Machine shops load lathes, mills and washing machines by hand, in coolant, chips and spray. They need a small six-axis industrial arm that does this work over two shifts, from the floor or the ceiling. Nothing may hang outside it between base and elbow for chips to catch or coolant to attack. It plugs into the maker's existing cabinet, which has six 200 V servo outputs. After a power cut it must resume without a homing run.

Price matters: this is a middle-priced machine. The maker is a medium-sized robot builder with machining, sheet-metal and assembly shops. Moulders, forges, foundries, gear cutters, platers, extruders and drive suppliers are within reach.

| Target or limit | Value |
|---|---|
| Yearly volume | 400 |
| Payload | 20 kg |
| Reach, first axis to wrist centre | 1,200 mm |
| Load moment about axes 4, 5, 6 | 47.9, 47.9, 20.5 N m |
| Speed, axes 1 to 6, at least | 240, 220, 340, 460, 400, 600 deg/s |
| Travel, axes 1 to 6, at least | ±150, ±125, 280 in all, ±180, ±115, ±320 deg |
| Repeatability | ±0.05 mm |
| Mass, at most | 148 kg |
| Base with its sockets, at most | 450 x 350 mm |
| Surroundings | IP67, up to 40 °C |
| Power loss | axes hold, position is kept |
| Services at the elbow | two 8 mm air lines at 0.59 MPa, 12 signal cores, 2 kg of valves |
| Mounting | four M16 screws on a 250 mm square |
| Tool face | ISO 9409-1-50-7-M6 |

The designer's answer:

**1. What the load asks of each axis**

The allowed 47.9 N m puts 20 kg at 47.9 / 196 = 0.244 m from axis 5 (J5). Stretched out level, the payload alone asks 196 x (1.2 + 0.244) = 283 N m of J2. With the arm's own weight I estimate 680 N m at J2 and 250 N m at J3. The wrist's own weight adds an estimated 3 N m at J4 and J5. On floor or ceiling, weight asks no torque of J1; its drive only accelerates.

**2. An arm on one side, so that the forearm can fold beside it**

J2 crosses J1, so reach is the same all round: 625 + √(573² + 48²) = 1,200 mm. A forked upper arm would be stiffer, but it needs a second beam and second bearings at shoulder and elbow, and the mass limit is tight. I use one hollow beam. Its inner face lies 205 mm from the middle plane, and the forearm's widest cover lies 115 mm from it. The price is twist in the beam and tilting moment on the J2 and J3 bearings.

**3. Cables through the joints, motors beside them**

A solid-shaft motor on the axis leaves no way for cables, and an outside hose bundle breaks the brief. J1 to J4 therefore have hollow reducers, each driven by a spur pair from a motor set off the axis. Fourteen lines pass J1. Their squared diameters add up to 596 mm² against 44² = 1,936 in the tube, a 31% fill. J3's 34 mm tube is the fullest, at 42%. Brackets on both sides of J1 to J4 keep twist away from the plugs.

The J1 motor stands upright in a bulge of the base. Lying radially outside the 248 mm column, its 185 mm length would make the base 124 + 185 + 181 = 490 mm deep with the sockets, over the limit.

**4. Motor and ratio settled together**

J2 has a 7.7 N m motor. At 80% efficiency it needs a ratio of 680 / (7.7 x 0.8) = 110 to hold the load, and at most 30,000 / 220 = 136 for the speed. I take 117.6. The next smaller motor, 6.0 N m, needs 142 and then reaches only 211 deg/s.

| Axis | Motor | Ratio | Speed, deg/s | Rated / needed, N m |
|---|---|---|---|---|
| J1 | 1.5 kW | 111 | 270 | 490 / none at rest |
| J2 | 2 kW | 117.6 | 250 | 724 / 680 |
| J3 | 1.2 kW | 90.2 | 380 | 265 / 250 |
| J4 | 400 W | 67.8 | 520 | 64 / 51 |
| J5 | 400 W | 75 | 450 | 66 / 51 |
| J6 | 200 W | 50 | 700 | 24 / 20.5 |

J1 to J3 use cycloidal reducers for their torque. J4 to J6 use strain-wave units, because weight there loads J2 and J3, and the load asks only 51 N m at most. All have their main bearings built in. Every motor has a brake and an absolute encoder.

**5. A wrist with cables on one side and gears on the other**

On the J5 axis, the J5 motor would stand 135 mm out of the fork. It lies across the forearm instead, 204 mm behind the axis, and drives through two idlers in an oil-filled case in one cheek. The other cheek carries a hollow stainless trunnion, 60 mm in the bore, for the J6 cables. J6 needs no gear pair, since its motor sits straight behind its reducer.

**6. Aluminium castings that also cool the motors**

The first two reducers and motors weigh 46.6 kg, so the housings must be light. Iron with the same walls weighs 2.7 times as much as A356 aluminium. Aluminium also carries motor heat to the skin of a sealed arm without a fan.

At 400 a year, cored sand casting gives closed hollow shapes without the cost of die-casting tools. It asks for draft of 0.022, 2 to 2.5 mm of stock on most machined faces and openings that carry the cores. Many of those openings later serve for assembly and service, under covers. Main walls are 6 to 8 mm, cover walls 4 mm.

**7. Screws that do not sink into the castings**

Ten M12 screws hold the arm to the J2 output on a 142 mm circle. At 50 kN each and friction of 0.12 they hold 10 x 50 x 0.12 x 0.071 = 4.3 kN m against a 2.2 kN m peak. A bare 18 mm head over a 13.5 mm hole would press 450 MPa on the aluminium; a 24 mm hardened washer brings that to 162 MPa. A356-T6 may yield from 165 MPa, so the preload's scatter has to be worked out, and wider washers fitted if it goes over. The output's pilot centres each link, and one diamond pin clocks it.

**8. A sealed arm with air lines inside**

Covers sit on 1 mm nitrile squeezed to 0.8 mm. O-rings seal the reducer and motor faces. The reducers' turning gaps have no seals in the model yet and must get them. A burst air tube could put 0.59 MPa on the 0.040 m² opening that the bottom plate closes, which is 24 kN, so a relief valve in the rear panel opens at 0.01 MPa. Its flow must still be checked against the air union's 6 mm bore, and a larger valve fitted if it falls short.

**9. Overrun and lost power**

Steel blocks with rubber buffers stop J1, J2 and J3; J5 has one too. J4 and J6 have none, so the cabinet must limit them. At J1 the drive's peak pushes with 1,225 / 0.145 = 8.4 kN, and a dowel takes the shear. Six separate cells, one for each encoder, keep the position. They sit behind a lid outside the panel and are changed with the cabinet on.

**Making**

- Six housings and eight covers: A356, sand cast, heat treated to T6, milled, painted.
- Gears: 16MnCr5, turned, hobbed, case-hardened, with ground bores.
- Tubes, trunnion, idler posts, motor plate and tool flange: turned, then drilled where needed.
- Stop blocks: C45, milled and blackened.
- Bottom plate, panel and battery lid: 5052 sheet, laser cut. Gaskets and buffers are laser cut too, with no tools to buy.
- Cable brackets: steel sheet, laser cut, bent and zinc plated.
- Bought: motors, reducers, bearings, seals, connectors, valve, battery box and screws.

**Assembly and service**

1. Fit the J1 seal, geared input shaft, reducer, cable tube and motor to the base.
2. Screw on the turret through its slanted opening; build J2 in the same way.
3. Add the upper arm, then the elbow housing with J3 and J4 already built in.
4. Screw on the forearm with a long driver through eight holes in the fork's root, and plug them.
5. Fit the tilt housing, J5 drive, J6 drive and tool flange.
6. Thread and tie the harness; fit the panel.
7. Close the covers, fill with grease and oil, leak-test and calibrate on the zero holes.

The J2 to J5 motors come out through covers and the J6 motor through the front. The J1 motor comes out downward, so the robot must be unbolted and lifted. That buys the smaller base, but the buyer has yet to agree, and it needs rated lifting points, and a stand to carry the robot while someone works underneath. Each brake leaves with its motor, so J2 and J3 need a lock that holds the arm first, and the tool must come off before the J4 or J5 motor does.

**Check against the brief**

| Target | Verdict |
|---|---|
| 400 a year | not shown: sand casting suits 400 x 14 = 5,600 castings, but the shops' hours have to be added up |
| 20 kg payload | to be tested: rated torque covers it, but J2 and J3 have only 6% in hand on estimated loads, and 2 kg of valves at the elbow takes 2 x 9.81 x 0.685 = 13 N m of that at J2; both need a new sum on final weights, and a larger drive if it fails |
| 1,200 mm reach | met, 1,200 mm |
| Load moments | met, 64, 66 and 24 N m rated against 51, 51 and 20.5 |
| Speeds | met, see table; 240, 220, 340, 460, 400 and 600 asked |
| Travel | met: ±170, ±140, 320 in all, ±210, ±130, ±360 deg, for ±150, ±125, 280, ±180, ±115, ±320 |
| Repeatability | to be tested; J1's spur play alone is 0.18 / 87 / 32.54 x 1,200 = 0.08 mm at the wrist if the approach direction changes, so programs must always approach a pose from the same side |
| 148 kg | missed; estimate 155 kg. At least 7 kg must come out of the castings, first round the J1 and J2 gear chambers, where they are solid; stiffness has to be worked out again |
| Base | met, 401 x 310 mm of 450 x 350 |
| IP67, 40 °C | not yet met: the reducers' turning gaps need seals, and the blackened tool flange, stop blocks and their screws a rustproof finish; then sealing and motor temperature are to be tested |
| Power loss | brakes and cells fitted; holding to be tested |
| Services | met: two air lines, 12 cores, four M6 threads for valves |
| Mounting | met, four 18 mm holes on 250 mm; grease sealing upside down to be tested |
| Tool face | met, seven M6 and a 6 mm dowel hole on 50 mm, 63 mm pilot |
| Nothing outside, base to elbow | met, every line runs inside |
| Existing cabinet | six 200 V motors suit its six outputs; the maker has yet to confirm J2's 40 A peak |
| Middle price | not costed; quotes must be gathered before release |

The stops are meant for an overrun at teaching speed, which no sum shows yet, not a full-speed crash; the cabinet must brake before them. By ISO 10218-1 the J1 to J3 stops must hold 20 kg at full speed, so buffers, blocks and lugs have to be sized for that energy; this may cost weight and spare travel. Reducer and gear life over two shifts, and harness life, above all in the full J3 tube, are to be tested.

The model that follows doesn't have these changes yet. Stops, reducer seals, relief valve, rustproof finishes, lifting points, stand and arm locks must be settled before its release, and the lighter castings before patterns are ordered.

design.py (build123d, millimetres) builds the pieces and their assembly, and ends with product, the parts list, where each made piece names the folder of its shop programs. Its other words: bodies: what moves as one, the first standing still; joins: how the copies of a body hold; joints: a tree, each at 0 in the pose drawn; couples: gears, screws, belts and cables; cables: drawn only; order: each copy with the way it comes from, and how far; show: about six seconds of the product at work; stands: false if it is held, hung or bolted down; mounted: what a wall, door or bench holds; carries: the load of its use; yearly: how many are made in a year; spec: the ratings, loads, sizes and flows of such a product; drives: what moves each axis; tools: tool points with their payload. Part 1 of 4:

FILE: design.py
"""Six-axis industrial arm: 20 kg payload, 1200 mm reach, sealed, with every motor and cable inside."""

import math
from bisect import bisect
from functools import cache
from itertools import accumulate
from typing import NamedTuple

from build123d import *


# ---------------------------------------------------------------- axes
SHOULDER_Z = 595  # floor to J2, which crosses J1
UPPER_ARM = 625  # J2 to J3
ELBOW_OFFSET = 48  # J3 to J4
FOREARM = 573  # J3 to the wrist centre, along J4
FLANGE_X = 130  # wrist centre to the tool face
LEAN = 26
SEAM = 1  # gap at each joint
J3_RANGE = [-250, 70]

ARM = Pos(0, 0, SHOULDER_Z) * Rot(0, LEAN, 0)  # z along the upper arm
ELBOW = ARM * Pos(0, 0, UPPER_ARM)  # the forearm points along -x
WRIST = ELBOW * Pos(-FOREARM, 0, ELBOW_OFFSET)

# ---------------------------------------------------------------- foundry and shop
STOCK = 2.5  # machining allowance
DRAFT = 0.022  # slope of pattern faces along the pull
PRINT = 40  # length of core prints
CLEAR = 8  # a cut begins this far above its face
LEAD_IN = 0.8  # chamfer at the mouth of a seat
SLIP, LARGE_SLIP = 0.03, 0.1  # play of a pilot, taken off the shaft; over 100 across
PRESS, SOFT_PRESS = 0.01, 0.02  # the ring of a bearing that turns against its load is this tight, in steel and in aluminium
PUSH, FLOAT = 0.02, 0.5  # the other ring has this play, and this room along its seat
GASKET, GASKET_GAP = 1, 0.8  # nitrile sheet, free and squeezed
PITCH = {3: 0.5, 4: 0.7, 5: 0.8, 6: 1, 8: 1.25, 10: 1.5, 12: 1.75}
TAP_DRILL = {3: 2.5, 4: 3.3, 5: 4.2, 6: 5, 8: 6.8, 10: 8.5, 12: 10.2}
CLEARANCE = {3: 3.4, 4: 4.5, 5: 5.5, 6: 6.6, 8: 9, 10: 11, 12: 13.5, 16: 18}
COUNTERBORE = {4: 8.5, 5: 10, 6: 11, 8: 15, 10: 18, 16: 30}
DRILL_POINT = 140
WASHER = {6: (6.4, 12, 1.6), 8: (8.4, 16, 1.6), 10: (10.5, 20, 2), 12: (13, 24, 2.5)}  # ISO 7089, 300 HV: bore, outside, thickness
MARK_D, MARK_DEPTH, MARK_APART = 4, 4, 12  # a pin hole on each side of every seam: a gauge with two pins enters both only at the axis's zero


def polar(r, angle, x=0, y=0):
    return x + r * math.cos(math.radians(angle)), y + r * math.sin(math.radians(angle))


def bolt_circle(d, count, start=0, x=0, y=0):
    return tuple(polar(d / 2, start + 360 * k / count, x, y) for k in range(count))


def both_sides(*points):
    """The points, and their mirror images in the x axis."""
    return (*points, *((x, -y, *rest) for x, y, *rest in reversed(points) if y))


def disc(d, x=0, y=0):
    return ((x, y, d / 2),)


def oblong(x0, x1, y0, y1, r):
    return (x1 - r, y0 + r, r), (x1 - r, y1 - r, r), (x0 + r, y1 - r, r), (x0 + r, y0 + r, r)


def flipped(plane):
    return Plane(plane.origin, plane.x_dir, -plane.z_dir)


def at(plane, x=0, y=0, z=0, turn=0):
    return Plane(plane.location * Pos(x, y, z) * Rot(Z=turn))


# ---------------------------------------------------------------- motors and reducers
class Frame(NamedTuple):
    """Mounting sizes of a servo motor."""
    square: float
    corners: float  # across the rounded corners
    flange: float
    pilot: float
    pilot_depth: float
    bolt_circle: float
    bolt: int
    bolt_length: int
    shaft: float
    key: float
    end_screw: int
    washer: tuple  # hardened, for the shaft's end: outside, thickness
    hub: float  # of the pinion
    reach: float  # mounting face to the far face of the pinion; robot motors have short shafts
    socket: float
    face: tuple  # milled for the flange: half width, corner radius

    @property
    def shoulder(self):
        return self.pilot_depth + 2

    @property
    def washer_seat(self):
        return self.reach - self.washer[1] - math.ceil(0.55 * self.end_screw) - 0.5


FRAME_130 = Frame(130, 165, 12, 110, 5, 145, 8, 25, 22, 6, 8, (28, 3), 36, 40, 22, (69.5, 32))
FRAME_80 = Frame(80, 104, 8, 70, 3, 90, 6, 18, 19, 6, 6, (22, 2), 30, 35, 14, (46.5, 25))
FRAME_60 = Frame(60, 79, 7, 50, 3, 70, 5, 16, 14, 5, 5, (18, 2), 24, 35, 12, (36.5, 25))


class Motor(NamedTuple):
    frame: Frame
    stator: float  # lengths, from the mounting face back
    brake: float
    encoder: float
    sockets: tuple  # power and encoder socket, behind the mounting face
    watts: int
    torque: float  # rated, N m
    top_rpm: int  # for the seconds of a move
    grams: int


MOTOR_1500 = Motor(FRAME_130, 115, 40, 30, (95, 170), 1500, 6.0, 5000, 7600)
MOTOR_2000 = Motor(FRAME_130, 135, 40, 30, (120, 183), 2000, 7.7, 5000, 9200)
MOTOR_1200 = Motor(FRAME_80, 125, 25, 30, (110, 165), 1200, 3.8, 6000, 4200)
MOTOR_400 = Motor(FRAME_60, 85, 30, 20, (72, 125), 400, 1.27, 6000, 1700)
MOTOR_200 = Motor(FRAME_60, 54, 20, 22, (45, 82), 200, 0.64, 6000, 1300)


class Bore(NamedTuple):
    """The cable way through a joint: tube, lip seal, and the bearing of the reducer's input."""
    tube: float
    inside: float
    flange: float
    screw_circle: float
    screw: int
    seal: tuple  # outside, width
    bearing: tuple  # name, bore, outside, width
    key: float  # smaller than usual for the diameter, as the shaft is a thin tube


LARGE_BORE = Bore(50, 44, 78, 65, 4, (68, 8), ("6813", 65, 85, 10), 6)
MEDIUM_BORE = Bore(38, 34, 62, 51, 4, (50, 7), ("6810", 50, 65, 7), 5)
SMALL_BORE = Bore(30, 26, 50, 41, 3, (42, 7), ("6808", 40, 52, 7), 4)
TUBE_FLANGE, TUBE_PROUD = 4, 6


class Drive(NamedTuple):
    """A hollow joint. z = 0 is the face that the reducer's case lies on, +z is toward the output, the motor lies toward +x."""
    motor: Motor
    bore: Bore
    module: float
    pinion: int
    gear: int
    gear_top: float
    gear_width: float
    motor_face: float
    ratio: float  # of the reducer alone
    case: float
    case_flange: float
    pilot: float
    pilot_depth: float
    case_bolts: tuple  # circle, count, size, length
    output: float
    output_face: float
    output_bolts: tuple
    web: float  # of the driven link, under the heads of the output screws
    dowel: float
    grease: tuple  # the way from the inlet through the output: radius, angle
    grams: int

    @property
    def offset(self):
        return self.module * (self.pinion + self.gear) / 2

    @property
    def gear_floor(self):
        return self.gear_top - self.gear_width - 2

    @property
    def seal_top(self):
        return self.gear_floor - self.bore.bearing[3] - FLOAT - 1

    @property
    def total(self):
        return self.ratio * self.gear / self.pinion

    @property
    def case_holes(self):
        return bolt_circle(*self.case_bolts[:2], 180 / self.case_bolts[1])

    @property
    def output_holes(self):
        return bolt_circle(*self.output_bolts[:2], 180 / self.output_bolts[1])

    @property
    def dowel_hole(self):
        return self.output_bolts[0] / 2, 0

    @property
    def grease_hole(self):
        return polar(*self.grease)

    @property
    def tube_holes(self):
        return bolt_circle(self.bore.screw_circle, 3, 60)

    @property
    def motor_holes(self):
        return bolt_circle(self.motor.frame.bolt_circle, 4, 45, self.offset)

    @property
    def bracket_x(self):
        return -self.bore.tube / 2 - 14


J1 = Drive(MOTOR_1500, LARGE_BORE, 1.5, 34, 116, -54, 14, -93, 32.54, 222, 20, 182, 26, (204, 12, 8, 35), 160, 40, (118, 12, 10, 35), 18, 8, (66, 90), 13100)
J2 = Drive(MOTOR_2000, LARGE_BORE, 1.5, 30, 96, -54, 14, -93, 36.75, 250, 22, 200, 27, (230, 12, 10, 40), 176, 40, (142, 10, 12, 35), 16, 8, (71, 72), 16700)
J3 = Drive(MOTOR_1200, MEDIUM_BORE, 1.25, 30, 74, -30, 12, -64, 36.57, 181, 16, 146, 22, (166, 12, 6, 30), 130, 32, (104, 10, 8, 25), 12, 6, (52, 108), 6900)
J4 = Drive(MOTOR_400, SMALL_BORE, 1, 45, 61, -30, 10, -64, 50, 142, 12, 110, 22, (128, 10, 5, 22), 96, 26, (74, 8, 6, 22), 12, 5, (35, 270), 3100)
PILOT_RECESS = 5  # the driven link centres on the reducer's output
OUTPUT_RING = 12  # the O-ring on a reducer's output lies this far inside its diameter
INPUT_END = 6  # a reducer's input shaft reaches this far past the face that the case lies on
GREASE_WAY = 6  # new grease enters at the output, passes the reducer and leaves from the gear chamber
BRACKET_HOLES, BRACKET_WIDTH, BRACKET_HEIGHT, BRACKET_SHEET, BRACKET_SCREW = 16, 28, 28, 2, 8

J1_Z, J2_Y, J3_Y, J4_X = 322, -172, -187, -100  # the faces that the reducers lie on
J3_MOTOR_ANGLE = 25  # below the rearward direction
J1_SEAT = Plane((0, 0, J1_Z), (-1, 0, 0), (0, 0, 1))  # in base and turret
J2_SEAT = Plane((0, J2_Y, SHOULDER_Z), (0, 0, -1), (0, -1, 0))  # in the turret
J2_HUB = Plane((0, J2_Y, 0), (0, 0, -1), (0, -1, 0))  # in the upper arm
J3_HUB = Plane((0, J3_Y, UPPER_ARM), (0, 0, -1), (0, -1, 0))  # in the upper arm
J3_SEAT = Plane((0, J3_Y, 0), (1, 0, 0), (0, -1, 0)).rotated((0, J3_MOTOR_ANGLE, 0))  # in the elbow housing
J4_SEAT = Plane((J4_X, 0, ELBOW_OFFSET), (0, 1, 0), (-1, 0, 0))  # in the elbow housing
J4_HUB = Plane((FOREARM + J4_X, 0, 0), (0, 1, 0), (-1, 0, 0))  # in the forearm


class Wave(NamedTuple):
    """A strain-wave unit of the wrist. z = 0 is the back of its flange, +z is toward the output."""
    case: float
    bolts: tuple  # circle, count, size, length
    output_bolts: tuple
    output_face: float
    tail: float
    grams: tuple  # case, output, wave generator

    @property
    def case_holes(self):
        return bolt_circle(*self.bolts[:2], 180 / self.bolts[1])

    @property
    def output_holes(self):
        return bolt_circle(*self.output_bolts[:2], 180 / self.output_bolts[1])

    @property
    def dowel_hole(self):
        return self.output_bolts[0] / 2, 0


WAVE_FLANGE, WAVE_BODY, WAVE_TAIL, WAVE_OUTPUT, WAVE_RATIO = 8, 90, 80, 84, 50
WAVE_DOWEL, WAVE_DOWEL_DEPTH = 4, 4.5  # the pin that clocks each output, and its blind hole in the driven piece
J5 = Wave(110, (102, 10, 4, 16), (52, 8, 6, 18), 36, 5, (450, 750, 200))
J5_BEARINGS = ((("6804", 20, 32, 7), -4), (("6001", 12, 28, 8), 18))  # carry the J5 unit's input shaft in its case and its output: sizes, z
WAVE_CAM, WAVE_GAP = 60, 1  # the wave generator's diameter, and the room at its faces
J6 = Wave(118, (106, 12, 4, 22), (74, 8, 5, 12), 22, 18, (620, 540, 240))
J5_SEAT = Plane((0, 86, 0), (1, 0, 0), (0, -1, 0))  # in forearm and tilt housing
J6_SEAT = Plane((-92, 0, 0), (0, 1, 0), (-1, 0, 0))  # in the tilt housing
J5_WHEEL, J5_IDLER, J5_PINION = 48, 82, 32  # teeth of module 1
J5_GEAR_Y, J5_GEAR_WIDTH = 93, 10
IDLER_X = ((J5_WHEEL + J5_IDLER) / 2, (J5_WHEEL + 3 * J5_IDLER) / 2)
J5_MOTOR_X = IDLER_X[1] + (J5_IDLER + J5_PINION) / 2
J5_MOTOR = Plane((J5_MOTOR_X, J5_GEAR_Y + J5_GEAR_WIDTH - FRAME_60.reach, 0), (-1, 0, 0), (0, 1, 0))
J6_PLATE_RIM, J6_PLATE_DEPTH, J6_PLATE_PILOT = 6, 31, 90
J6_MOTOR = J6_SEAT.offset(-J6_PLATE_DEPTH)


# ---------------------------------------------------------------- covers
class Cover(NamedTuple):
    """A cast cover; z = 0 is its joint face."""
    shape: tuple  # circles (x, y, r) that its outline runs round, anticlockwise
    holes: tuple
    screw: int
    rim: float  # width of the joint face
    height: float
    shoulder: float  # width of the rounded edge
    edge: float = 0  # height of the upright band under that edge
    clamp: float = 4  # thickness under the screw heads
    skew: float = 0  # the crown leans toward -x by this share of the rounded edge
    pocket: float = 0  # for the screw heads, where a steep wall needs more than the usual
    ports: tuple = ()  # each has a boss under the crown
    open_corners: bool = False  # the screw pockets run out through the corners, where a counterbore would leave a thin lip


COVER_WALL, COVER_STOCK, PORT_BOSS = 4, 2, 9
SHOULDER_CAP = Cover(((-5, 0, 137), (5, 0, 137)), tuple((1.04 * x, y) for x, y in bolt_circle(258, 8)), 5, 16, 15, 75, 5)
ELBOW_CAP = Cover(((-3, 0, 101), (3, 0, 101)), tuple((1.03 * x, y) for x, y in bolt_circle(187, 6, 30)), 5, 15, 14, 50, 5)
TURRET_COVER = Cover(((28, 0, 128), (-8, 0, 135), (-168, 38, 55), (-168, -38, 55), (-8, 0, 135)),
                     both_sides((150, 0), (112.5, 88), (32, 123.5), (-60, 119.5), (-181, 85), (-217, 33)), 5, 15, 85, 68, 4, 6, 0.8, 13)
SIDE_COVER = Cover(disc(168), bolt_circle(155, 6, 30), 4, 13, 16, 22, 3)
REAR_COVER = Cover(((-25, 0, 60), (0, 0, 62), (46, 0, 60), (0, 0, 62)), both_sides((92, 27), (40, 54), (-20, 54), (-71, 27)), 4, 12, 14, 20, 3)
CABLE_COVER = Cover(((0, 0, 61), (330, -21, 40), (413, -41, 5), (413, 41, 5), (330, 21, 40)),
                    both_sides((-54, 0), (-27, 47), (45, 54), (124, 54), (203, 54), (274, 54), (338, 53.5), (405, 41)), 4, 13, 15, 17, 2)
GEAR_COVER = Cover(((0, 0, 65.5), (215, -25.5, 40), (215, 25.5, 40)),
                   both_sides((-61, 0), (-36.5, 49), (30, 61), (95, 61), (160, 61), (222.5, 60), (250.5, 20)), 4, 10, 18, 9, 6, 4, 0, 10, both_sides((185, 36)))
TILT_CAP = Cover(oblong(-57, 57, -47, 47, 14), both_sides((48, 38), (-48, 38)), 4, 12, 17, 9, 4, pocket=11, open_corners=True)

SHOULDER_CAP_SEAT = Plane((0, -315, 0), (0, 0, 1), (0, -1, 0)).rotated((15.5, 0, 0))
ELBOW_CAP_SEAT = Plane((0, -295, UPPER_ARM), (0, 0, 1), (0, -1, 0)).rotated((-13.5, 0, 0))
TURRET_SEAT = Plane((0, 7, SHOULDER_Z), (0, 0, 1), (0, 1, 0)).rotated((30, 0, 0))
SIDE_SEAT = Plane((54, 108, -14), (1, 0, 0), (0, 1, 0))
REAR_SEAT = Plane((150, 0, ELBOW_OFFSET), (0, 1, 0), (1, 0, 0))
CABLE_SEAT = Plane((0, -82, 0), (1, 0, 0), (0, -1, 0))
GEAR_SEAT = Plane((0, 96, 0), (1, 0, 0), (0, 1, 0))
TILT_SEAT = Plane((52, 0, 0), (0, 0, 1), (1, 0, 0))


# ---------------------------------------------------------------- end stops
SMALL_BUFFER, LARGE_BUFFER = (24, 16, 4), (26, 22, 6)  # length, height, thickness
STOP_CORNER = 1.5


class Stop(NamedTuple):
    """A steel block. z = 0 is its seat, and it is struck on the flanks that look along y."""
    length: float
    width: float  # between the flanks, at the middle
    height: float
    holes: tuple
    screw: int
    screw_length: int
    grip: float
    dowel: tuple  # x, diameter, depth in the casting, depth in the block
    buffer: tuple = ()
    buffer_x: float = 0
    taper: float = 0  # of each flank, so that it meets its lug squarely
    foot: tuple = ()  # width, height, and how much is cut off its outer corners

    @property
    def widest(self):
        return self.foot[0] if self.foot else self.width + self.length * math.tan(math.radians(self.taper))

    @property
    def shape(self):
        x, r, lean = self.length / 2 - STOP_CORNER, STOP_CORNER, math.radians(self.taper)
        if self.foot:
            y, cut = self.foot[0] / 2 - r, self.foot[2]
            return both_sides((x, y - cut, r), (x - cut, y, r), (-x, y, r))
        return both_sides(*((end, self.width / 2 - r / math.cos(lean) + end * math.tan(lean), r) for end in (x, -x)))

    def flank(self, side, z):
        """A plane at a height whose x runs along one flank."""
        return at(Plane.XY, 0, side * self.width / 2, z, side * self.taper)


J1_STOP = Stop(34, 24, 19, ((-10, 0), (10, 0)), 6, 25, 12, (0, 10, 14, 8))
J1_TOOTH = Stop(32, 13, 34, both_sides((-6, 19)), 8, 25, 7.5, (0, 10, 14, 8), SMALL_BUFFER, 2, 9, (57, 16, 14))
J2_STOP = Stop(28, 86, 58, both_sides((0, 28)), 10, 40, 25, (0, 10, 14, 8), LARGE_BUFFER)
J3_STOP = Stop(36, 45, 40, both_sides((7, 14)), 8, 40, 24, (-8, 10, 14, 8), LARGE_BUFFER, -4, 19)
J5_STOP = Stop(40, 32, 42, ((-13, 0), (13, 0)), 5, 35, 27, (0, 6, 8, 6), SMALL_BUFFER)

# ---------------------------------------------------------------- base
COLUMN_D, BASE_WALL, BASE_FLOOR = 248, 7, 24
FOOT_H, FOOT_HALF = 29, 155
FOOT = ((120, 0, 30), (116, 122, 33), (-135, 90, 65), (-95, 0, 125), (-135, -90, 65), (116, -122, 33))
ANCHORS = both_sides((125, 125), (-125, 125))  # M16 x 55 class 12.9
BASE_THREADS = both_sides((82, 137), (55, 137), (-96, 139), (-157, 110))  # M12, for the other way of fixing
BASE_DOWELS = both_sides((-70, 137))  # dowels 12 x 45
RELIEF, RELIEF_HALF, DRAIN_X = 8, 96, (-47, -11)
BULGE = ((20, 203, 88, 116), (200, 198, 84, 106), (232, 195, 83, 104), (256, 184, 82, 102), (273, 163, 81, 101), (284, 125, 80, 100))  # z, front, half width there and at the column
BULGE_TOP = 281
BOX_HALF, BOX_TOP = 99, 212
BOTTOM_SEAT = Plane((0, 0, RELIEF), (1, 0, 0), (0, 0, -1))
BOTTOM_PLATE = Cover(((20, 0, 90), (-160, 50, 40), (-161, 0, 41), (-160, -50, 40)),
                     both_sides(*(polar(83, a, 20) for a in (0, 30, 60)), *((x, 83) for x in range(20, -161, -45)), (-188.5, 66.5), (-193.5, 22)),
                     5, 14, 4, 0)
PANEL_SEAT = Plane((147, 0, 122), (0, 1, 0), (1, 0, 0))
PANEL = Cover(((84, -73, 12), (84, 73, 12), (0, 75.5, 12), (-84, 73, 12), (-84, -73, 12), (0, -75.5, 12)),
              both_sides((89, 26), (87, 77), (30, 79.5), (-30, 79.5), (-87, 77), (-89, 26)), 4, 14, 5, 0)
STOP_R, STOP_TOP, STOP_FOOT, STOP_HALF = 160, 372, 331, 12  # the J1 lug on the turret
J1_STOP_X = 143  # of the block, and of the tooth that it meets
J1_MARK = 115  # where the zero marks stand, round J1
BUTTRESS = (29, 267, 295)  # carries the tooth that the J1 block meets: half width, bottom, seat
EARTH_AT = (102, -107)  # on the foot, in the panel's plane

# ---------------------------------------------------------------- turret
DRUM_D, TURRET_WALL = 276, 7
NECK = ((317, 124, 124, 2), (375, 124, 124, 2), (395, 124, 128, 2.15), (415, 124, 140, 2.45), (440, 127, 154, 2.7), (480, 140, 164, 2.9), (565, 146, 166, 2.9))  # z, near side, far side, fullness there
J2_LUGS = (34, 61, 411, 440, -167)  # inner x, outer x, bottom, top, tip y
J1_PLUG_Z, J1_PLUG_RECESS = 372, 19
J2_MARK = 90
TURRET_BRACKET = Plane((81, J2_Y - J2.motor_face + STOCK, 555), (-1, 0, 0), (0, 1, 0))  # on the cast deck, beside the J2 motor

# ---------------------------------------------------------------- upper arm
ELBOW_HUB_D, ARM_WALL, ARM_INNER, ARM_BEVEL = 204, 8, -205, 33
BEAM = ((35, 127, -320), (110, 118, -339), (190, 104, -349), (275, 91, -347), (360, 83, -340), (440, 81, -330), (520, 85, -316), (612, 94, -290))  # along, half width, outer face
ARM_BOSSES = ((180, -352), (463, -331))  # along, face; two with an M8 thread at each
ARM_BOSS_X, ARM_BOSS_D = 38, 18
CAP_RIM = 17  # depth of the rims that the caps are screwed to
J2_STOP_AT, J3_STOP_AT = 165, 498  # along the arm
PAD_Y, PAD_DEPTH = -206, 26  # the seat of both stop blocks, and the metal under it
J3_MARK = 270

# ---------------------------------------------------------------- elbow housing
J4_D, ELBOW_WALL = 162, 6
ELBOW_ROWS = ((-106, 129, -35, -81, 81, 2, 2), (-98, 129, -48, -82, 84, 2, 2.1), (-78, 130, -78, -93, 104, 2.1, 2.9), (-45, 131, -102, -120, 107, 2.3, 2.8),
              (0, 132, -113, -138, 107, 2.5, 2.6),
              (55, 132, -113, -140, 107, 2.6, 2.8), (110, 130, -98, -130, 108, 2.8, 3.2), (157, 124, -68, -104, 109, 3, 3.4))  # x, top, bottom, near side, far side, and the fullness of each
J3_LUG = (123, 14, -183, -150)  # reach, half width, from y, to y
USER_PAD = Plane((0, 0, 135), (1, 0, 0), (0, 0, 1))
USER_PAD_SIZE = (-84, -36, 46)  # from x, to x, half width
USER_HOLES = both_sides((-74, 36), (-46, 36))  # M6, for up to 2 kg of the user's valves
USER_PORTS = ((70, -52), (70, -22), (105, -35))  # two air unions and the 12-core socket
PORT_D, PORT_PITCHES = 16, (1, 1, 1.5)  # bulkhead unions for 8 mm tube have M16 x 1, round 12-pole sockets M16 x 1.5
ELBOW_BRACKET = flipped(at(J3_SEAT, *polar(-J3.bracket_x, 80), J3.motor_face - STOCK, 260))  # on the cast deck, under the side opening
J4_MARK = 270  # on top, where drill and gauge pass clear of the J3 hub

# ---------------------------------------------------------------- forearm and wrist
FORK_R, FORK_GAP, FORK_ROOT, FORE_WALL = 66, 62, 118, 6
FORK_SIDE = ((0, 0, FORK_R), (335, -26, 40), (414, -42, 5), (418, 0, 5), (414, 42, 5), (335, 26, 40))
FORK_TAPER = (385, 35)  # the gear side turns in toward the neck: from x, degrees
FORE_NECK = ((250, -66, 66, 63, 2), (340, -86, 84, 72, 2.2), (418, -96, 83, 78, 2.45), (452, -87, 81, 80.5, 2.15), (466, -81, 81, 81, 2), (478, -81, 81, 81, 2))  # x, near, far, half height, fullness
BELLY_LUG, BELLY_LUG_TIP = (262, 8), -FORK_R - 11  # the lug under the forearm: x and y, and z of its tip
ROOT_LOBE = (96, 42)  # scallop in the fork's root: centre x, radius
CHEEK_RELIEF = (64, 7, 25)  # in the gear side's cheek, round the J5 hub: to x, depth, from this far above and below the axis
GEAR_CASE = ((0, 0, 55.5), (IDLER_X[1], 0, 50), (J5_MOTOR_X + 10, 0, 26), (IDLER_X[1], 0, 50))
TRUNNION_SEAT = Plane((0, -74, 0), (1, 0, 0), (0, -1, 0))
TRUNNION_D, TRUNNION_HOLES = 70, bolt_circle(86, 6, 30)
TIE_MOUNT_AT = (108, 0)  # holds the J6 cables before they turn into the trunnion
J5_PAD_SEAT = Plane((140, 0, 0), (0, 1, 0), (-1, 0, 0))  # in the fork's root, for the J5 stop
ACCESS_PLUG, ACCESS_WALL = 8, 10  # a plugged hole in the root lies in line with each J4 output screw, for a long driver
FOREARM_BRACKET = Plane((335, 66, 0), (-1, 0, 0), (0, -1, 0))  # on a cast boss opposite the cable cover
J5_SEAM = Plane((0, FORK_GAP - 1.5, 0), (1, 0, 0), (0, 1, 0))
WRIST_MARK = 270  # those of J5 and J6 are on top
TILT_R, TILT_HALF, NOSE_R = 63, 60, 61
TOOL_DISC, TOOL_PILOT, TOOL_RECESS, TOOL_CIRCLE = 92, 63, 31.5, 50  # ISO 9409-1-50-7-M6


# ================================================================ shapes
def corners(shape, inset=0.0):
    """The arcs of an outline that runs round circles: centre, radius, and the directions in which each begins and ends."""
    turns = []
    for (x0, y0, r0), (x1, y1, r1) in zip(shape, (*shape[1:], shape[0])):
        turns.append(math.degrees(math.atan2(y1 - y0, x1 - x0) - math.acos((r0 - r1) / math.hypot(x1 - x0, y1 - y0))))
    arcs = []
    for k, (x, y, r) in enumerate(shape):
        start, sweep = turns[k - 1], (turns[k] - turns[k - 1]) % 360
        radius = max(r - inset, min(r, 2))
        x, y = polar((r - inset - radius) / math.cos(math.radians(min(sweep, 170) / 2)), start + sweep / 2, x, y)
        arcs.append((x, y, radius, start, start + sweep))
    return arcs


def outline(shape, inset=0.0):
    if len(shape) == 1:
        x, y, r = shape[0]
        return Face(Wire.make_circle(r - inset, Plane((x, y, 0))))
    arcs = [[polar(r, a, x, y) for a in (start, (start + end) / 2, end)] for x, y, r, start, end in corners(shape, inset)]
    edges = []
    for arc, after in zip(arcs, arcs[1:] + arcs[:1]):
        edges += [Edge.make_three_point_arc(*arc), Edge.make_line(arc[2], after[0])]
    return Face(Wire(edges))


def prism(plane, shape, z0, z1, inset=0.0):
    return Solid.extrude(plane.offset(z0) * outline(shape, inset), plane.z_dir * (z1 - z0))


def lofted(plane, levels, ruled=False):
    """A solid through outlines: (z, shape, inset)."""
    return Solid.make_loft([plane.offset(z) * outline(shape, inset).outer_wire() for z, shape, inset in levels], ruled)


def block(x0, x1, y0, y1, z0, z1, plane=Plane.XY):
    return plane * Solid.make_box(x1 - x0, y1 - y0, z1 - z0, Plane((x0, y0, z0)))


def turned(profile):
    """A solid of revolution about z through (diameter, z)."""
    return Solid.revolve(Face(Wire.make_polygon([(d / 2, 0, z) for d, z in profile])), 360, Axis.Z)


def beyond(plane, pull, half, stock=STOCK, reach=700):
    """All that lies outside a face of a pattern, which falls away with draft to both sides of the parting and leaves the stock at half from it."""
    across = Plane(plane.origin, pull, Vector(pull).cross(plane.z_dir))
    ridge = stock + DRAFT * half
    roof = Face(Wire.make_polygon([(-reach, ridge - DRAFT * reach), (0, ridge), (reach, ridge - DRAFT * reach), (reach, reach), (-reach, reach)]))
    return Solid.extrude(across.offset(-reach) * roof, across.z_dir * 2 * reach)


def core_print(plane, shape, pull, inset=0.0, start=-20):
    """An opening's core, and the print that carries it."""
    return prism(plane, shape, start, PRINT + 10, inset) - beyond(plane, pull, 0, PRINT)


def section(x, y0, y1, z0, z1, n, slope):
    """The outline across X at x: y0 to y1 wide at z = 0, z0 to z1 high. n (above, below): 2 an ellipse, 3 full. Both halves lean in by slope."""
    y, half, edges = (y0 + y1) / 2, (y1 - y0) / 2, []
    for high, power in zip((z1, z0), n):
        lean = slope * abs(high)
        turns = [k * math.pi / 400 for k in range(401)]
        rise = [abs(math.sin(t)) ** (2 / power) if 0 < k < 400 else 0 for k, t in enumerate(turns)]
        fine = [Vector(x, y + (half - lean * r) * math.copysign(abs(math.cos(t)) ** (2 / power), math.cos(t)), high * r) for t, r in zip(turns, rise)]
        run = [0, *accumulate((b - a).length for a, b in zip(fine, fine[1:]))]
        spots = [(bisect(run, s := run[-1] * k / 12) - 1, s) for k in range(1, 12)]
        points = [fine[0], *(fine[i] + (fine[i + 1] - fine[i]) * ((s - run[i]) / (run[i + 1] - run[i])) for i, s in spots), fine[-1]]
        ways = [Vector(0, -lean, way * high).normalized() * (run[-1] / 12) for way in (1, -1)]
        edges.append(Edge.make_spline(points, ways, parameters=list(range(13)), scale=False))
    return Wire(edges)


def even(rows, count=16):
    """Rows at even steps, on curves that pass through the given ones and never overshoot them."""
    steps = [math.hypot(b[0] - a[0], max(abs(v - u) for u, v in zip(a[1:5], b[1:5]))) for a, b in zip(rows, rows[1:])]
    rates = [[(v - u) / h for u, v in zip(a, b)] for a, b, h in zip(rows, rows[1:], steps)]
    slopes = [rates[0], *([2 * p * q / (p + q) if p * q > 0 else 0 for p, q in zip(a, b)] for a, b in zip(rates, rates[1:])), rates[-1]]
    out = []
    for i in range(count):
        s, k = i * sum(steps) / (count - 1), 0
        while k < len(steps) - 1 and s > steps[k]:
            s, k = s - steps[k], k + 1
        t, h = s / steps[k], steps[k]
        out.append([(1 + 2 * t) * (1 - t) ** 2 * a + t * (1 - t) ** 2 * h * p + t * t * (3 - 2 * t) * b + t * t * (t - 1) * h * q
                    for a, b, p, q in zip(rows[k], rows[k + 1], slopes[k], slopes[k + 1])])
    return out


def body(rows, wall=0.0, draft=DRAFT, at=Plane.XY):
    """A smooth solid along X through rows (x, y0, y1, z0, z1, n above, n below); with a wall, the room inside it."""
    if wall:
        near = [(rows[max(k - 1, 0)], rows[min(k + 1, len(rows) - 1)]) for k in range(len(rows))]
        rows = [(r[0], *(r[i] + wall * math.hypot(1, (b[i] - a[i]) / (b[0] - a[0])) * (1 if i % 2 else -1) for i in range(1, 5)), *r[5:])
                for r, (a, b) in zip(rows, near)]
    return Solid.make_loft([at * section(*r[:5], r[5:], draft) for r in even(rows)])


def inside_corners(part):
    """The edges at which two faces meet in a crease."""
    sides = {}
    for face in part.faces():
        for edge in face.edges():
            sides.setdefault(edge, []).append(face)
    found = []
    for edge, faces in sides.items():
        if len(faces) == 2 and edge.length > 3:
            middle = edge.position_at(0.5)
            one, other = (face.normal_at(middle) for face in faces)
            if one.get_angle(other) > 6 and part.is_inside(middle + (one - other).normalized() * 0.3):
                found.append(edge)
    return found


# ================================================================ machined features
class Pocket(NamedTuple):
    """A flat floor in the plane, cleared upward inside an outline. Where the outline lies outside the metal it is a plain face."""
    name: str
    plane: Plane
    shape: tuple
    height: float = CLEAR
    mouth: float = 0  # a fitting bore has its lead-in this far above the floor

    def tools(self):
        if not self.mouth:
            return [prism(self.plane, self.shape, 0, self.height)]
        x, y, r = self.shape[0]
        wide = 2 * (r + LEAD_IN)
        return [self.plane.location * Pos(x, y) * turned([(0, 0), (2 * r, 0), (2 * r, self.mouth - LEAD_IN), (wide, self.mouth), (wide, self.mouth + 0.2),
                                                          (0, self.mouth + 0.2)])]


class BackFace(NamedTuple):
    """A spot face on the far side of a web, cut through the web's bore. The plane looks toward the spindle."""
    name: str
    plane: Plane
    d: float
    through: float
    height: float = 5

    def tools(self):
        return [prism(self.plane, disc(self.d), -self.height, 0)]


class Holes(NamedTuple):
    """Holes that go down from the plane: drilled, and tapped or reamed to a depth."""
    name: str
    plane: Plane
    points: tuple
    d: float
    depth: float
    tap: int = 0
    ream: float = 0
    finished: float = 0
    over: float = 1  # the cast face may stand this far above the plane
    countersink: float = 0
    jig: bool = False
    pitch: float = 0  # of a fine thread

    def tools(self):
        size, point = self.tap or self.ream or self.d, self.d / 2 / math.tan(math.radians(59 if self.jig else DRILL_POINT / 2))
        mouth = [(self.countersink + 2 * self.over, self.over), (size, (size - self.countersink) / 2)] if self.countersink else [(size, self.over)]
        step = [(size, -self.finished), (self.d, -self.finished)] if self.finished else []
        hole = turned([(0, self.over), *mouth, *step, (self.d, -self.depth), (0, -self.depth - point)])
        return [self.plane.location * Pos(x, y) * hole for x, y in self.points]


def tapped(name, plane, points, size, thread, **more):
    return Holes(name, plane, points, TAP_DRILL[size], thread + math.ceil(2 * PITCH[size]), tap=size, finished=thread, **more)


def fine_tapped(name, plane, points, size, pitch, thread, **more):
    return Holes(name, plane, points, size - pitch, thread + 2 * pitch, tap=size, finished=thread, jig=True, pitch=pitch, **more)


def reamed(name, plane, points, size, depth, **more):
    return Holes(name, plane, points, size - 0.2, depth + 1.5, ream=size, finished=depth, **more)


def seat(name, plane, d, depth, x=0, y=0):
    """A fitting bore that goes down from the plane."""
    return Pocket(name, plane.offset(-depth), disc(d, x, y), depth, depth)


def o_ring_size(pilot):
    return (pilot + 3, 2) if pilot > 100 else (pilot + 2, 1.5)


def sealed_seat(name, plane, d, depth):
    """A fitting bore with a step at its mouth, in which a flange squeezes an O-ring by 22%."""
    bore, cord = o_ring_size(d)
    step = plane.offset(-0.78 * cord)
    return Pocket(name + " O-ring step", step, disc(bore + 2.8 * cord), cord), seat(name, step, d, depth - 0.78 * cord)


def spot_faces(name, plane, points, d, height):
    return [Pocket(name, plane, disc(d, x, y), height) for x, y in points]


def machine(cuts):
    """Takes the features off the part being built."""
    for kind in (Pocket, BackFace, Holes):
        if tools := [tool for cut in cuts if isinstance(cut, kind) for tool in cut.tools()]:
            add(tools, mode=Mode.SUBTRACT, clean=False)


def thread_depth(length, grip, size):
    """How deep to tap for a screw: 1.5 pitches past its tip."""
    return math.ceil(length - grip + 1.5 * PITCH[size])


def cover_screw_length(cover):
    """A stock length that leaves 1.5 diameters in the casting."""
    return 2 * math.ceil((cover_grip(cover) + 1.5 * cover.screw) / 2)


def cover_grip(cover):
    return GASKET_GAP + (cover.clamp if cover.shoulder else cover.height)


def cover_threads(name, plane, cover, **more):
    return tapped(name + " screws", plane, cover.holes, cover.screw, thread_depth(cover_screw_length(cover), cover_grip(cover), cover.screw), **more)


def pinion_room(drive):
    return drive.module * (drive.pinion + 2) + (1.5 if drive.motor.frame is FRAME_60 else 6)


def gear_room(drive):
    return min(drive.module * (drive.gear + 2) + 7, drive.pilot - 1)


def housing_cuts(name, plane, drive, outside):
    """What a housing has for its drive: the reducer's seat in front, the motor's behind."""
    bore, frame, back = drive.bore, drive.motor.frame, flipped(plane.offset(drive.motor_face))
    _, bearing_bore, bearing_d, bearing_width = bore.bearing
    (half, corner), size = frame.face, drive.case_bolts[2]
    return [
        Pocket(name + " reducer face", plane, disc(outside + 14)),
        seat(name + " reducer pilot", plane, drive.pilot, drive.pilot_depth + 1),
        Pocket(name + " gear chamber", plane.offset(drive.gear_floor), disc(gear_room(drive)), -drive.gear_floor - drive.pilot_depth),
        seat(name + " input bearing seat", plane.offset(drive.gear_floor), bearing_d + PUSH, bearing_width + FLOAT),
        Pocket(name + " bearing relief", plane.offset(drive.seal_top), disc((bearing_bore + 2 * bearing_d) // 3), 2),
        seat(name + " seal seat", plane.offset(drive.seal_top), *bore.seal),
        Pocket(name + " tube way", plane.offset(drive.motor_face - 4), disc(bore.tube + 4), drive.seal_top - drive.motor_face),
        tapped(name + " case screws", plane, drive.case_holes, size, thread_depth(drive.case_bolts[3], drive.case_flange, size)),
        Pocket(name + " motor face", back, oblong(drive.offset - half, drive.offset + half, -half, half, corner), 4),
        seat(name + " motor pilot", back, frame.pilot, frame.pilot_depth + 0.5, drive.offset),
        Pocket(name + " pinion chamber", back.offset(-frame.reach - 2), disc(pinion_room(drive), drive.offset), frame.reach + 2),
        tapped(name + " motor screws", back, drive.motor_holes, frame.bolt, thread_depth(frame.bolt_length, frame.flange, frame.bolt),
               jig=frame is not FRAME_130),
    ]


def bracket_holes(name, plane):
    return tapped(name + " bracket screws", plane, both_sides((0, BRACKET_HOLES / 2)), 4, BRACKET_SCREW, jig=True)


def bracket_cuts(name, plane, drive):
    """The seat of the bracket that holds the cables where they leave the tube."""
    back = flipped(plane.offset(drive.motor_face))
    return [Pocket(name + " bracket face", back, oblong(drive.bracket_x - 14, 10, -23, 23, 20), 4), bracket_holes(name, at(back, drive.bracket_x))]


def stop_holes(name, plane, stop, **more):
    x, d, depth, _ = stop.dowel
    return [tapped(name + " screws", plane, stop.holes, stop.screw, thread_depth(stop.screw_length, stop.grip, stop.screw), **more),
            reamed(name + " dowel", plane, ((x, 0),), d, depth)]


def housing_print(plane, drive, pull):
    return core_print(plane, disc(drive.pilot), pull, STOCK, 0)


def housing_core(plane, drive):
    """The drive's bores as cast."""
    frame, less = drive.motor.frame, 2 * STOCK
    steps = turned([(0, 0), (drive.pilot - less, 0), (drive.pilot - less, STOCK - drive.pilot_depth - 1),
                    (gear_room(drive) - less, STOCK - drive.pilot_depth - 1),
                    (gear_room(drive) - less, drive.gear_floor + STOCK), (drive.bore.tube, drive.gear_floor + STOCK), (drive.bore.tube, drive.motor_face - 8),
                    (0, drive.motor_face - 8)])
    pinion = prism(plane, disc(pinion_room(drive) - less, drive.offset), drive.motor_face - 8, drive.motor_face + frame.reach + 2 - STOCK)
    return plane * steps + pinion


def hub_bore(drive):
    return drive.bore.flange + 4


def hub_cuts(name, plane, drive, outside, open_behind):
    """What a link has for the reducer that drives it: a skirt over the case, a pilot, and a web for the screws."""
    front, floor, size = flipped(plane), drive.output_face - PILOT_RECESS, drive.output_bolts[2]
    face, back = front.offset(-drive.output_face), plane.offset(drive.output_face + drive.web)
    heads = drive.output_bolts[0] + WASHER[size][1] + 2
    return [
        Pocket(name + " skirt face", front.offset(-SEAM), disc(outside + 24)),
        Pocket(name + " skirt", front.offset(-floor), disc(drive.case + 5), floor),
        seat(name + " output pilot", front.offset(-floor), drive.output, PILOT_RECESS),
        Pocket(name + " cable way", face.offset(-drive.web - 4), disc(hub_bore(drive)), drive.web + 5),
        Holes(name + " output screws", face, drive.output_holes, CLEARANCE[size], drive.web + 4, jig=open_behind),
        reamed(name + " dowel", face, (drive.dowel_hole,), drive.dowel, 7),
        Pocket(name + " screw face", back, disc(heads + 40), 4) if open_behind else BackFace(name + " screw face", flipped(back), heads, hub_bore(drive)),
    ]


def hub_core(plane, drive, pull):
    floor, less = drive.output_face - PILOT_RECESS - STOCK, 2 * STOCK
    return (core_print(flipped(plane), disc(drive.case + 5 - less), pull, start=-floor),
            prism(plane, disc(hub_bore(drive) - less), floor - 1, drive.output_face + drive.web + 8))


def plug_hole(name, plane, depth, countersink=13, rise=0):
    """A grease port, M10. rise: of a sloping skin, beside the hole."""
    return Holes(name, plane.offset(rise), ((0, 0),), TAP_DRILL[10], depth + rise, tap=10, finished=(20 if countersink > 13 else 15) + rise, over=3,
                 countersink=countersink, jig=True)


def radial(plane, angle, r, z):
    """A plane that looks outward from the plane's axis."""
    way = plane.x_dir * math.cos(math.radians(angle)) + plane.y_dir * math.sin(math.radians(angle))
    return Plane(plane.origin + way * r + plane.z_dir * z, plane.z_dir, way)


def grease_inlet(plane, drive, r):
    """The mouth of the way into a reducer's output, in the middle of the driven link's web."""
    return radial(plane, drive.grease[1], r, drive.output_face + drive.web / 2)


def grease_cuts(name, plane, drive, r):
    inlet, face = grease_inlet(plane, drive, r), flipped(plane.offset(drive.output_face))
    x, y = drive.grease_hole
    return [plug_hole(name + " grease inlet", inlet, 18), Holes(name + " grease way", inlet.offset(-18), ((0, 0),), GREASE_WAY - 1, r - drive.grease[0] - 16, jig=True),
            Holes(name + " grease way", face, ((x, -y),), GREASE_WAY, drive.web / 2)]


def zero_mark(plane, angle, r, side):
    """side: 1 on the driven link, -1 on the housing."""
    mouth = radial(plane, angle, r, (SEAM + side * MARK_APART) / 2)
    return Holes("zero mark", mouth, ((0, 0),), MARK_D - 0.2, MARK_DEPTH, ream=MARK_D, finished=MARK_DEPTH - 0.1, over=3, jig=True)


class Mould(NamedTuple):
    """A casting as the foundry sees it: its outside with stock, the room that the core forms, and the core's prints."""
    skin: Part
    room: Part
    prints: tuple


def cast_and_machine(mould, cuts):
    add(mould.skin, clean=False)
    add([mould.room, *mould.prints], mode=Mode.SUBTRACT, clean=False)
    machine(cuts)


X, Y, Z = (1, 0, 0), (0, 1, 0), (0, 0, 1)


# ================================================================ base
def bulge(wall=0.0):
    """The housing of the J1 motor, in front of the column."""
    levels = []
    for z, front, nose, root in even(BULGE, 24):
        shape = ((-20, root - 30, 30), (32 - front, nose - 24, 24), (40 - front, 0, 40), (32 - front, 24 - nose, 24), (-20, 30 - root, 30))
        levels.append((z, shape, wall))
    return lofted(Plane.XY, levels)


@cache
def base_mould():
    top, ceiling = J1_Z + 10, J1_Z + J1.motor_face - STOCK
    (wide, low, high), cut = BUTTRESS, J1_TOOTH.foot[2]
    tips = ((-wide, STOP_R - cut), (cut - wide, STOP_R), (0, STOP_R), (wide - cut, STOP_R), (wide, STOP_R - cut))
    with BuildPart() as skin:
        add(prism(Plane.XY, disc(COLUMN_D), 10, top))
        add(bulge() - beyond(Plane.XY.offset(BULGE_TOP), Y, 0, 0))
        fillet(skin.edges(Select.NEW), 8)
        add(block(0, PANEL_SEAT.origin.X + 10, -BOX_HALF, BOX_HALF, -10, BOX_TOP + 10) - beyond(Plane.XY.offset(BOX_TOP), Y, BOX_HALF, 0))
        fillet(skin.edges(Select.NEW), 5)
        add(prism(Plane.XY, FOOT, -10, FOOT_H + 10) - beyond(Plane.XY.offset(FOOT_H), Y, FOOT_HALF, 0))
        fillet(skin.edges(Select.NEW), 4)
        add(lofted(Plane.XZ, [(y, oblong(112, tip - abs(y) / 30, low + abs(y) / 30, high + STOCK + 1 - abs(y) / 30, 2), 0) for y, tip in tips], True))
        add(beyond(flipped(Plane.XY), Y, FOOT_HALF, 2), mode=Mode.SUBTRACT)
        add(beyond(J1_SEAT, Y, COLUMN_D / 2), mode=Mode.SUBTRACT)
        add(beyond(PANEL_SEAT, Y, BOX_HALF, 2) & block(0, 300, -200, 200, -20, BOX_TOP + 20), mode=Mode.SUBTRACT)
    mouth, bores = housing_print(J1_SEAT, J1, Y), housing_core(J1_SEAT, J1)
    with BuildPart() as room:
        add(prism(Plane.XY, disc(COLUMN_D), BASE_FLOOR, ceiling, BASE_WALL))
        add(bulge(BASE_WALL) & block(-300, 0, -200, 200, BASE_FLOOR, ceiling))
        add(prism(Plane.XY, oblong(0, PANEL_SEAT.origin.X - 14, BASE_WALL - BOX_HALF, BOX_HALF - BASE_WALL, 6), BASE_FLOOR, BOX_TOP - BASE_WALL))
        add(prism(Plane.XY, BOTTOM_PLATE.shape, 20, ceiling, BOTTOM_PLATE.rim))
        add(bores)
    bottom = core_print(flipped(Plane.XY), BOTTOM_PLATE.shape, Y, BOTTOM_PLATE.rim, -BASE_FLOOR - 3)
    return Mould(skin.part, room.part, (mouth, bottom, core_print(PANEL_SEAT, PANEL.shape, Y, PANEL.rim)))


J1_DRAIN = radial(J1_SEAT, 235, COLUMN_D / 2, -60)
J1_TOOTH_SEAT = Plane((J1_STOP_X, 0, BUTTRESS[2]))


def base_cuts():
    under, top = flipped(Plane.XY), Plane.XY.offset(FOOT_H)
    return [
        Pocket("foot", under, oblong(-240, 175, -180, 180, 32)),
        Pocket("relief for the bottom plate", BOTTOM_SEAT, oblong(-245, 180, -RELIEF_HALF, RELIEF_HALF, 20), RELIEF + 1),
        Pocket("drain channel", BOTTOM_SEAT, oblong(*DRAIN_X, -175, 175, 12), RELIEF + 1),
        Holes("anchor holes", under, ANCHORS, CLEARANCE[16], FOOT_H + 3),
        Holes("M12 fixing", under, BASE_THREADS, TAP_DRILL[12], FOOT_H + 9, tap=12, finished=FOOT_H + 5),
        reamed("dowel holes", under, BASE_DOWELS, 12, FOOT_H + 3),
        cover_threads("bottom plate", BOTTOM_SEAT, BOTTOM_PLATE),
        *housing_cuts("J1", J1_SEAT, J1, COLUMN_D),
        *bracket_cuts("J1", J1_SEAT, J1),
        Pocket("J1 tooth seat", J1_TOOTH_SEAT, oblong(-17, 40, -50, 50, 12), 5),
        *stop_holes("J1 tooth", J1_TOOTH_SEAT, J1_TOOTH),
        *spot_faces("anchor spot faces", top.offset(-1.5), ANCHORS, COUNTERBORE[16], 4),
        Pocket("panel face", PANEL_SEAT, oblong(-135, 135, -150, 112, 32)),
        cover_threads("panel", PANEL_SEAT, PANEL),
        tapped("earth screw", PANEL_SEAT, (EARTH_AT,), 8, 13),
        plug_hole("J1 drain", J1_DRAIN, 38),
        zero_mark(J1_SEAT, J1_MARK, COLUMN_D / 2, -1),
    ]


def make_base():
    with BuildPart() as base:
        cast_and_machine(base_mould(), base_cuts())
    return base.part


# ================================================================ turret
def turret_neck(wall=0.0):
    r = COLUMN_D / 2
    return body([(z, -r, r, -near, far, n, 2) for z, near, far, n in NECK], wall, 0, Plane((0, 0, 0), Z, Y))


def j2_lugs():
    """Both J2 stop lugs as one bar; the gap between them is milled."""
    _, outer, bottom, top, tip = J2_LUGS
    levels = []
    for y, flare in ((tip, -3), (tip + 5, 0), (-150, 1.5), (-122, 6), (-85, 17)):
        x, r, low, high = outer + 1.6 * flare, 9 + flare / 2, bottom - flare, top + flare
        levels.append((-y, ((x - r, low + r, r), (x - r, high - r, r), (0, high + 2 - r, r), (r - x, high - r, r), (r - x, low + r, r), (0, low - 2 + r, r)),
                       0))
    return lofted(Plane.XZ, levels, True)


@cache
def turret_mould():
    with BuildPart() as skin:
        add(turret_neck())
        add(prism(J2_SEAT, disc(DRUM_D), -330, 10))
        add(beyond(TURRET_SEAT, X, DRUM_D / 2), mode=Mode.SUBTRACT)
        fillet(inside_corners(skin.part), 20)
        add(lofted(Plane.YZ, [(-STOP_R, oblong(-STOP_HALF, STOP_HALF, STOP_FOOT - STOCK, STOP_TOP - 22, 3), 0),
                              (-115, oblong(-STOP_HALF - 6, STOP_HALF + 6, STOP_FOOT - STOCK - 1.5, STOP_TOP + 5, 3), 0)], True))
        fillet(inside_corners(skin.part), 3)
        add(j2_lugs())
        add(beyond(flipped(J1_SEAT.offset(SEAM)), X, COLUMN_D / 2), mode=Mode.SUBTRACT)
        add(beyond(J2_SEAT, X, DRUM_D / 2) & block(-200, 200, -300, 0, SHOULDER_Z - DRUM_D / 2 - 5, 900), mode=Mode.SUBTRACT)
    j1_mouth, j1_bore = hub_core(J1_SEAT, J1, X)
    j2_mouth, j2_bores = housing_print(J2_SEAT, J2, X), housing_core(J2_SEAT, J2)
    floor, deck = J1_Z + J1.output_face + J1.web + STOCK, J2.motor_face - STOCK
    with BuildPart() as room:
        add(turret_neck(TURRET_WALL) & block(-200, 200, -200, 200, floor, 560))
        add(prism(J2_SEAT, disc(DRUM_D), -330, -J2.pilot_depth - 10, TURRET_WALL))
        add(prism(J2_SEAT, ((0, 0, gear_room(J2) / 2 + 8), (J2.offset, -95, 76), (J2.offset, 95, 76)), deck, 0), mode=Mode.SUBTRACT)
        add(block(-300, 300, -300, 300, -15, 300, TURRET_SEAT), mode=Mode.SUBTRACT)
        add(prism(J2_SEAT, oblong(J2.offset - 74, J2.offset + 74, -74, 74, 27), -265, deck) - block(-300, 300, -300, 300, 0, 300, TURRET_SEAT))
        add([j1_bore, j2_bores])
    window = Solid.extrude(TURRET_SEAT.offset(-25) * outline(TURRET_COVER.shape, TURRET_COVER.rim), TURRET_SEAT.z_dir * 80) - beyond(TURRET_SEAT, X, 0, PRINT)
    return Mould(skin.part, room.part, (j1_mouth, j2_mouth, window))


J1_FILL = radial(J1_SEAT, J1.grease[1], COLUMN_D / 2, J1_PLUG_Z - J1_Z)
J2_DRAIN = radial(J2_SEAT, 40, DRUM_D / 2, -44)
J1_STOP_SEAT = flipped(at(J1_SEAT, J1_STOP_X, 0, STOP_FOOT - J1_Z))

def turret_cuts():
    inner, _, bottom, top, _ = J2_LUGS
    lugs = Plane((0, -COLUMN_D / 2 - 0.5, 0), X, (0, -1, 0))
    return [
        *hub_cuts("J1", J1_SEAT, J1, COLUMN_D, False),
        Holes("J1 grease way", flipped(J1_SEAT.offset(J1.output_face)), ((0, -J1.grease[0]),), GREASE_WAY, J1_PLUG_Z - J1_Z - J1.output_face),
        Pocket("J1 stop seat", J1_STOP_SEAT, oblong(COLUMN_D / 2 + 1 - J1_STOP_X, 29, -30, 30, 8), 6),
        *stop_holes("J1 stop", J1_STOP_SEAT, J1_STOP),
        *housing_cuts("J2", J2_SEAT, J2, DRUM_D),
        *bracket_cuts("J2", J2_SEAT, J2),
        Pocket("gap between the J2 lugs", lugs, oblong(-inner, inner, bottom - 18, top + 15, 10), 70),
        Pocket("cover face", TURRET_SEAT, oblong(-260, 190, -170, 170, 100)),
        cover_threads("turret cover", TURRET_SEAT, TURRET_COVER),
        plug_hole("J1 fill", J1_FILL, COLUMN_D / 2 - J1.grease[0] + 3, J1_PLUG_RECESS),
        plug_hole("J2 drain", J2_DRAIN, 64),
        bracket_holes("J1", TURRET_BRACKET),
        zero_mark(J1_SEAT, J1_MARK, COLUMN_D / 2, 1),
        zero_mark(J2_SEAT, J2_MARK, DRUM_D / 2, -1),
    ]


def make_turret():
    with BuildPart() as turret:
        cast_and_machine(turret_mould(), turret_cuts())
    return turret.part


# ================================================================ upper arm
def beam(wall=0.0):
    """The waisted beam: a flat inner face, and a bowed outer one between two bevels."""
    levels = []
    for along, half, outer in BEAM:
        r, ridge = 12, half - ARM_BEVEL
        shape = ((0, ARM_INNER - 30 + DRAFT * half, 30), (r - half, ARM_INNER - r, r), (r - half, outer + ARM_BEVEL + 10, r), (5 - ridge, outer + 5 + r, r),
                 (0, outer + 40, 40), (ridge - 5, outer + 5 + r, r), (half - r, outer + ARM_BEVEL + 10, r), (half - r, ARM_INNER - r, r))
        levels.append((along, shape, wall))
    return lofted(Plane.XY, levels)


ARM_HUBS = ((J2_HUB, J2, DRUM_D, SHOULDER_CAP_SEAT, SHOULDER_CAP), (J3_HUB, J3, ELBOW_HUB_D, ELBOW_CAP_SEAT, ELBOW_CAP))
PAD_SEAT = Plane((0, PAD_Y, 0), Z, Y)
ARM_STOPS = (("J2 stop", J2_STOP, at(PAD_SEAT, J2_STOP_AT)), ("J3 stop", J3_STOP, at(PAD_SEAT, J3_STOP_AT, turn=180)))
SHOULDER_BRACKET = at(J2_HUB, -88, -2.5, J2.output_face + J2.web, 90)
ELBOW_GUIDE = at(J3_HUB, 67, 0, J3.output_face + J3.web)
J2_FILL, J3_FILL = grease_inlet(J2_HUB, J2, DRUM_D / 2), grease_inlet(J3_HUB, J3, ELBOW_HUB_D / 2)


@cache
def upper_arm_mould():
    prints = []
    with BuildPart() as skin:
        add(beam())
        for hub, _, d, cap_seat, _ in ARM_HUBS:
            add(prism(hub, disc(d), -10, 220))
            fillet(skin.edges(Select.NEW), 10)
            add([beyond(flipped(hub.offset(SEAM)), X, d / 2) & prism(hub, disc(d + 30), -20, 20),
                 beyond(cap_seat, X, d / 2) & prism(hub, disc(d + 30), 60, 230)], mode=Mode.SUBTRACT)
        add([prism(Plane((0, face, along), Z, Y), disc(ARM_BOSS_D, 0, x), -1.5, 14) for along, face in ARM_BOSSES for x in (-ARM_BOSS_X, ARM_BOSS_X)])
    with BuildPart() as room:
        add(beam(ARM_WALL))
        for hub, drive, d, cap_seat, cap in ARM_HUBS:
            floor = drive.output_face + drive.web + STOCK
            add(prism(hub, disc(d), 0, floor, 1), mode=Mode.SUBTRACT)
            add(prism(hub, disc(d), floor, 220, ARM_WALL) - block(-200, 200, -200, 200, 0, 200, cap_seat))
            add(prism(cap_seat, cap.shape, -CAP_RIM, 90, -4), mode=Mode.SUBTRACT)
            mouth, bore = hub_core(hub, drive, X)
            add(bore)
            prints += [mouth, core_print(cap_seat, cap.shape, X, cap.rim)]
        for _, stop, plane in ARM_STOPS:
            add(prism(plane, oblong(-45, 26, -stop.widest / 2 - 2, stop.widest / 2 + 2, 10), -PAD_DEPTH, 0), mode=Mode.SUBTRACT)
        for along, face in ARM_BOSSES:
            add([prism(Plane((0, face, along), Z, Y), disc(24, 0, x), -10, 21) for x in (-ARM_BOSS_X, ARM_BOSS_X)], mode=Mode.SUBTRACT)
    return Mould(skin.part, room.part, tuple(prints))


def upper_arm_cuts():
    cuts = []
    for (hub, drive, d, cap_seat, cap), name, bracket, mark in zip(ARM_HUBS, ("J2", "J3"), (SHOULDER_BRACKET, ELBOW_GUIDE), (J2_MARK, J3_MARK)):
        cuts += [*hub_cuts(name, hub, drive, d, True), *grease_cuts(name, hub, drive, d / 2), bracket_holes(name, bracket), zero_mark(hub, mark, d / 2, 1)]
        cuts += [Pocket(name + " cap face", cap_seat, disc(1.04 * d + 6), 12), cover_threads(name + " cap", cap_seat, cap, jig=True)]
    for name, stop, plane in ARM_STOPS:
        x, y = stop.length / 2 + 1, stop.widest / 2 + 11
        cuts += [Pocket(name + " seat", plane, oblong(-x, x, -y, y, 6), 5), *stop_holes(name, plane, stop, jig=True)]
    for along, face in ARM_BOSSES:
        plane, points = Plane((0, face, along), Z, (0, -1, 0)), both_sides((0, ARM_BOSS_X))
        cuts += [*spot_faces("user bosses", plane, points, ARM_BOSS_D + 2, 3), tapped("user threads", plane, points, 8, 12, jig=True)]
    return cuts


def make_upper_arm():
    with BuildPart() as arm:
        cast_and_machine(upper_arm_mould(), upper_arm_cuts())
    return arm.part


# ================================================================ elbow housing
def elbow_body(wall=0.0):
    return body([(x, -top, -bottom, near, far, n_far, n_near) for x, top, bottom, near, far, n_near, n_far in ELBOW_ROWS], wall, at=Plane((0, 0, 0), X, Y))
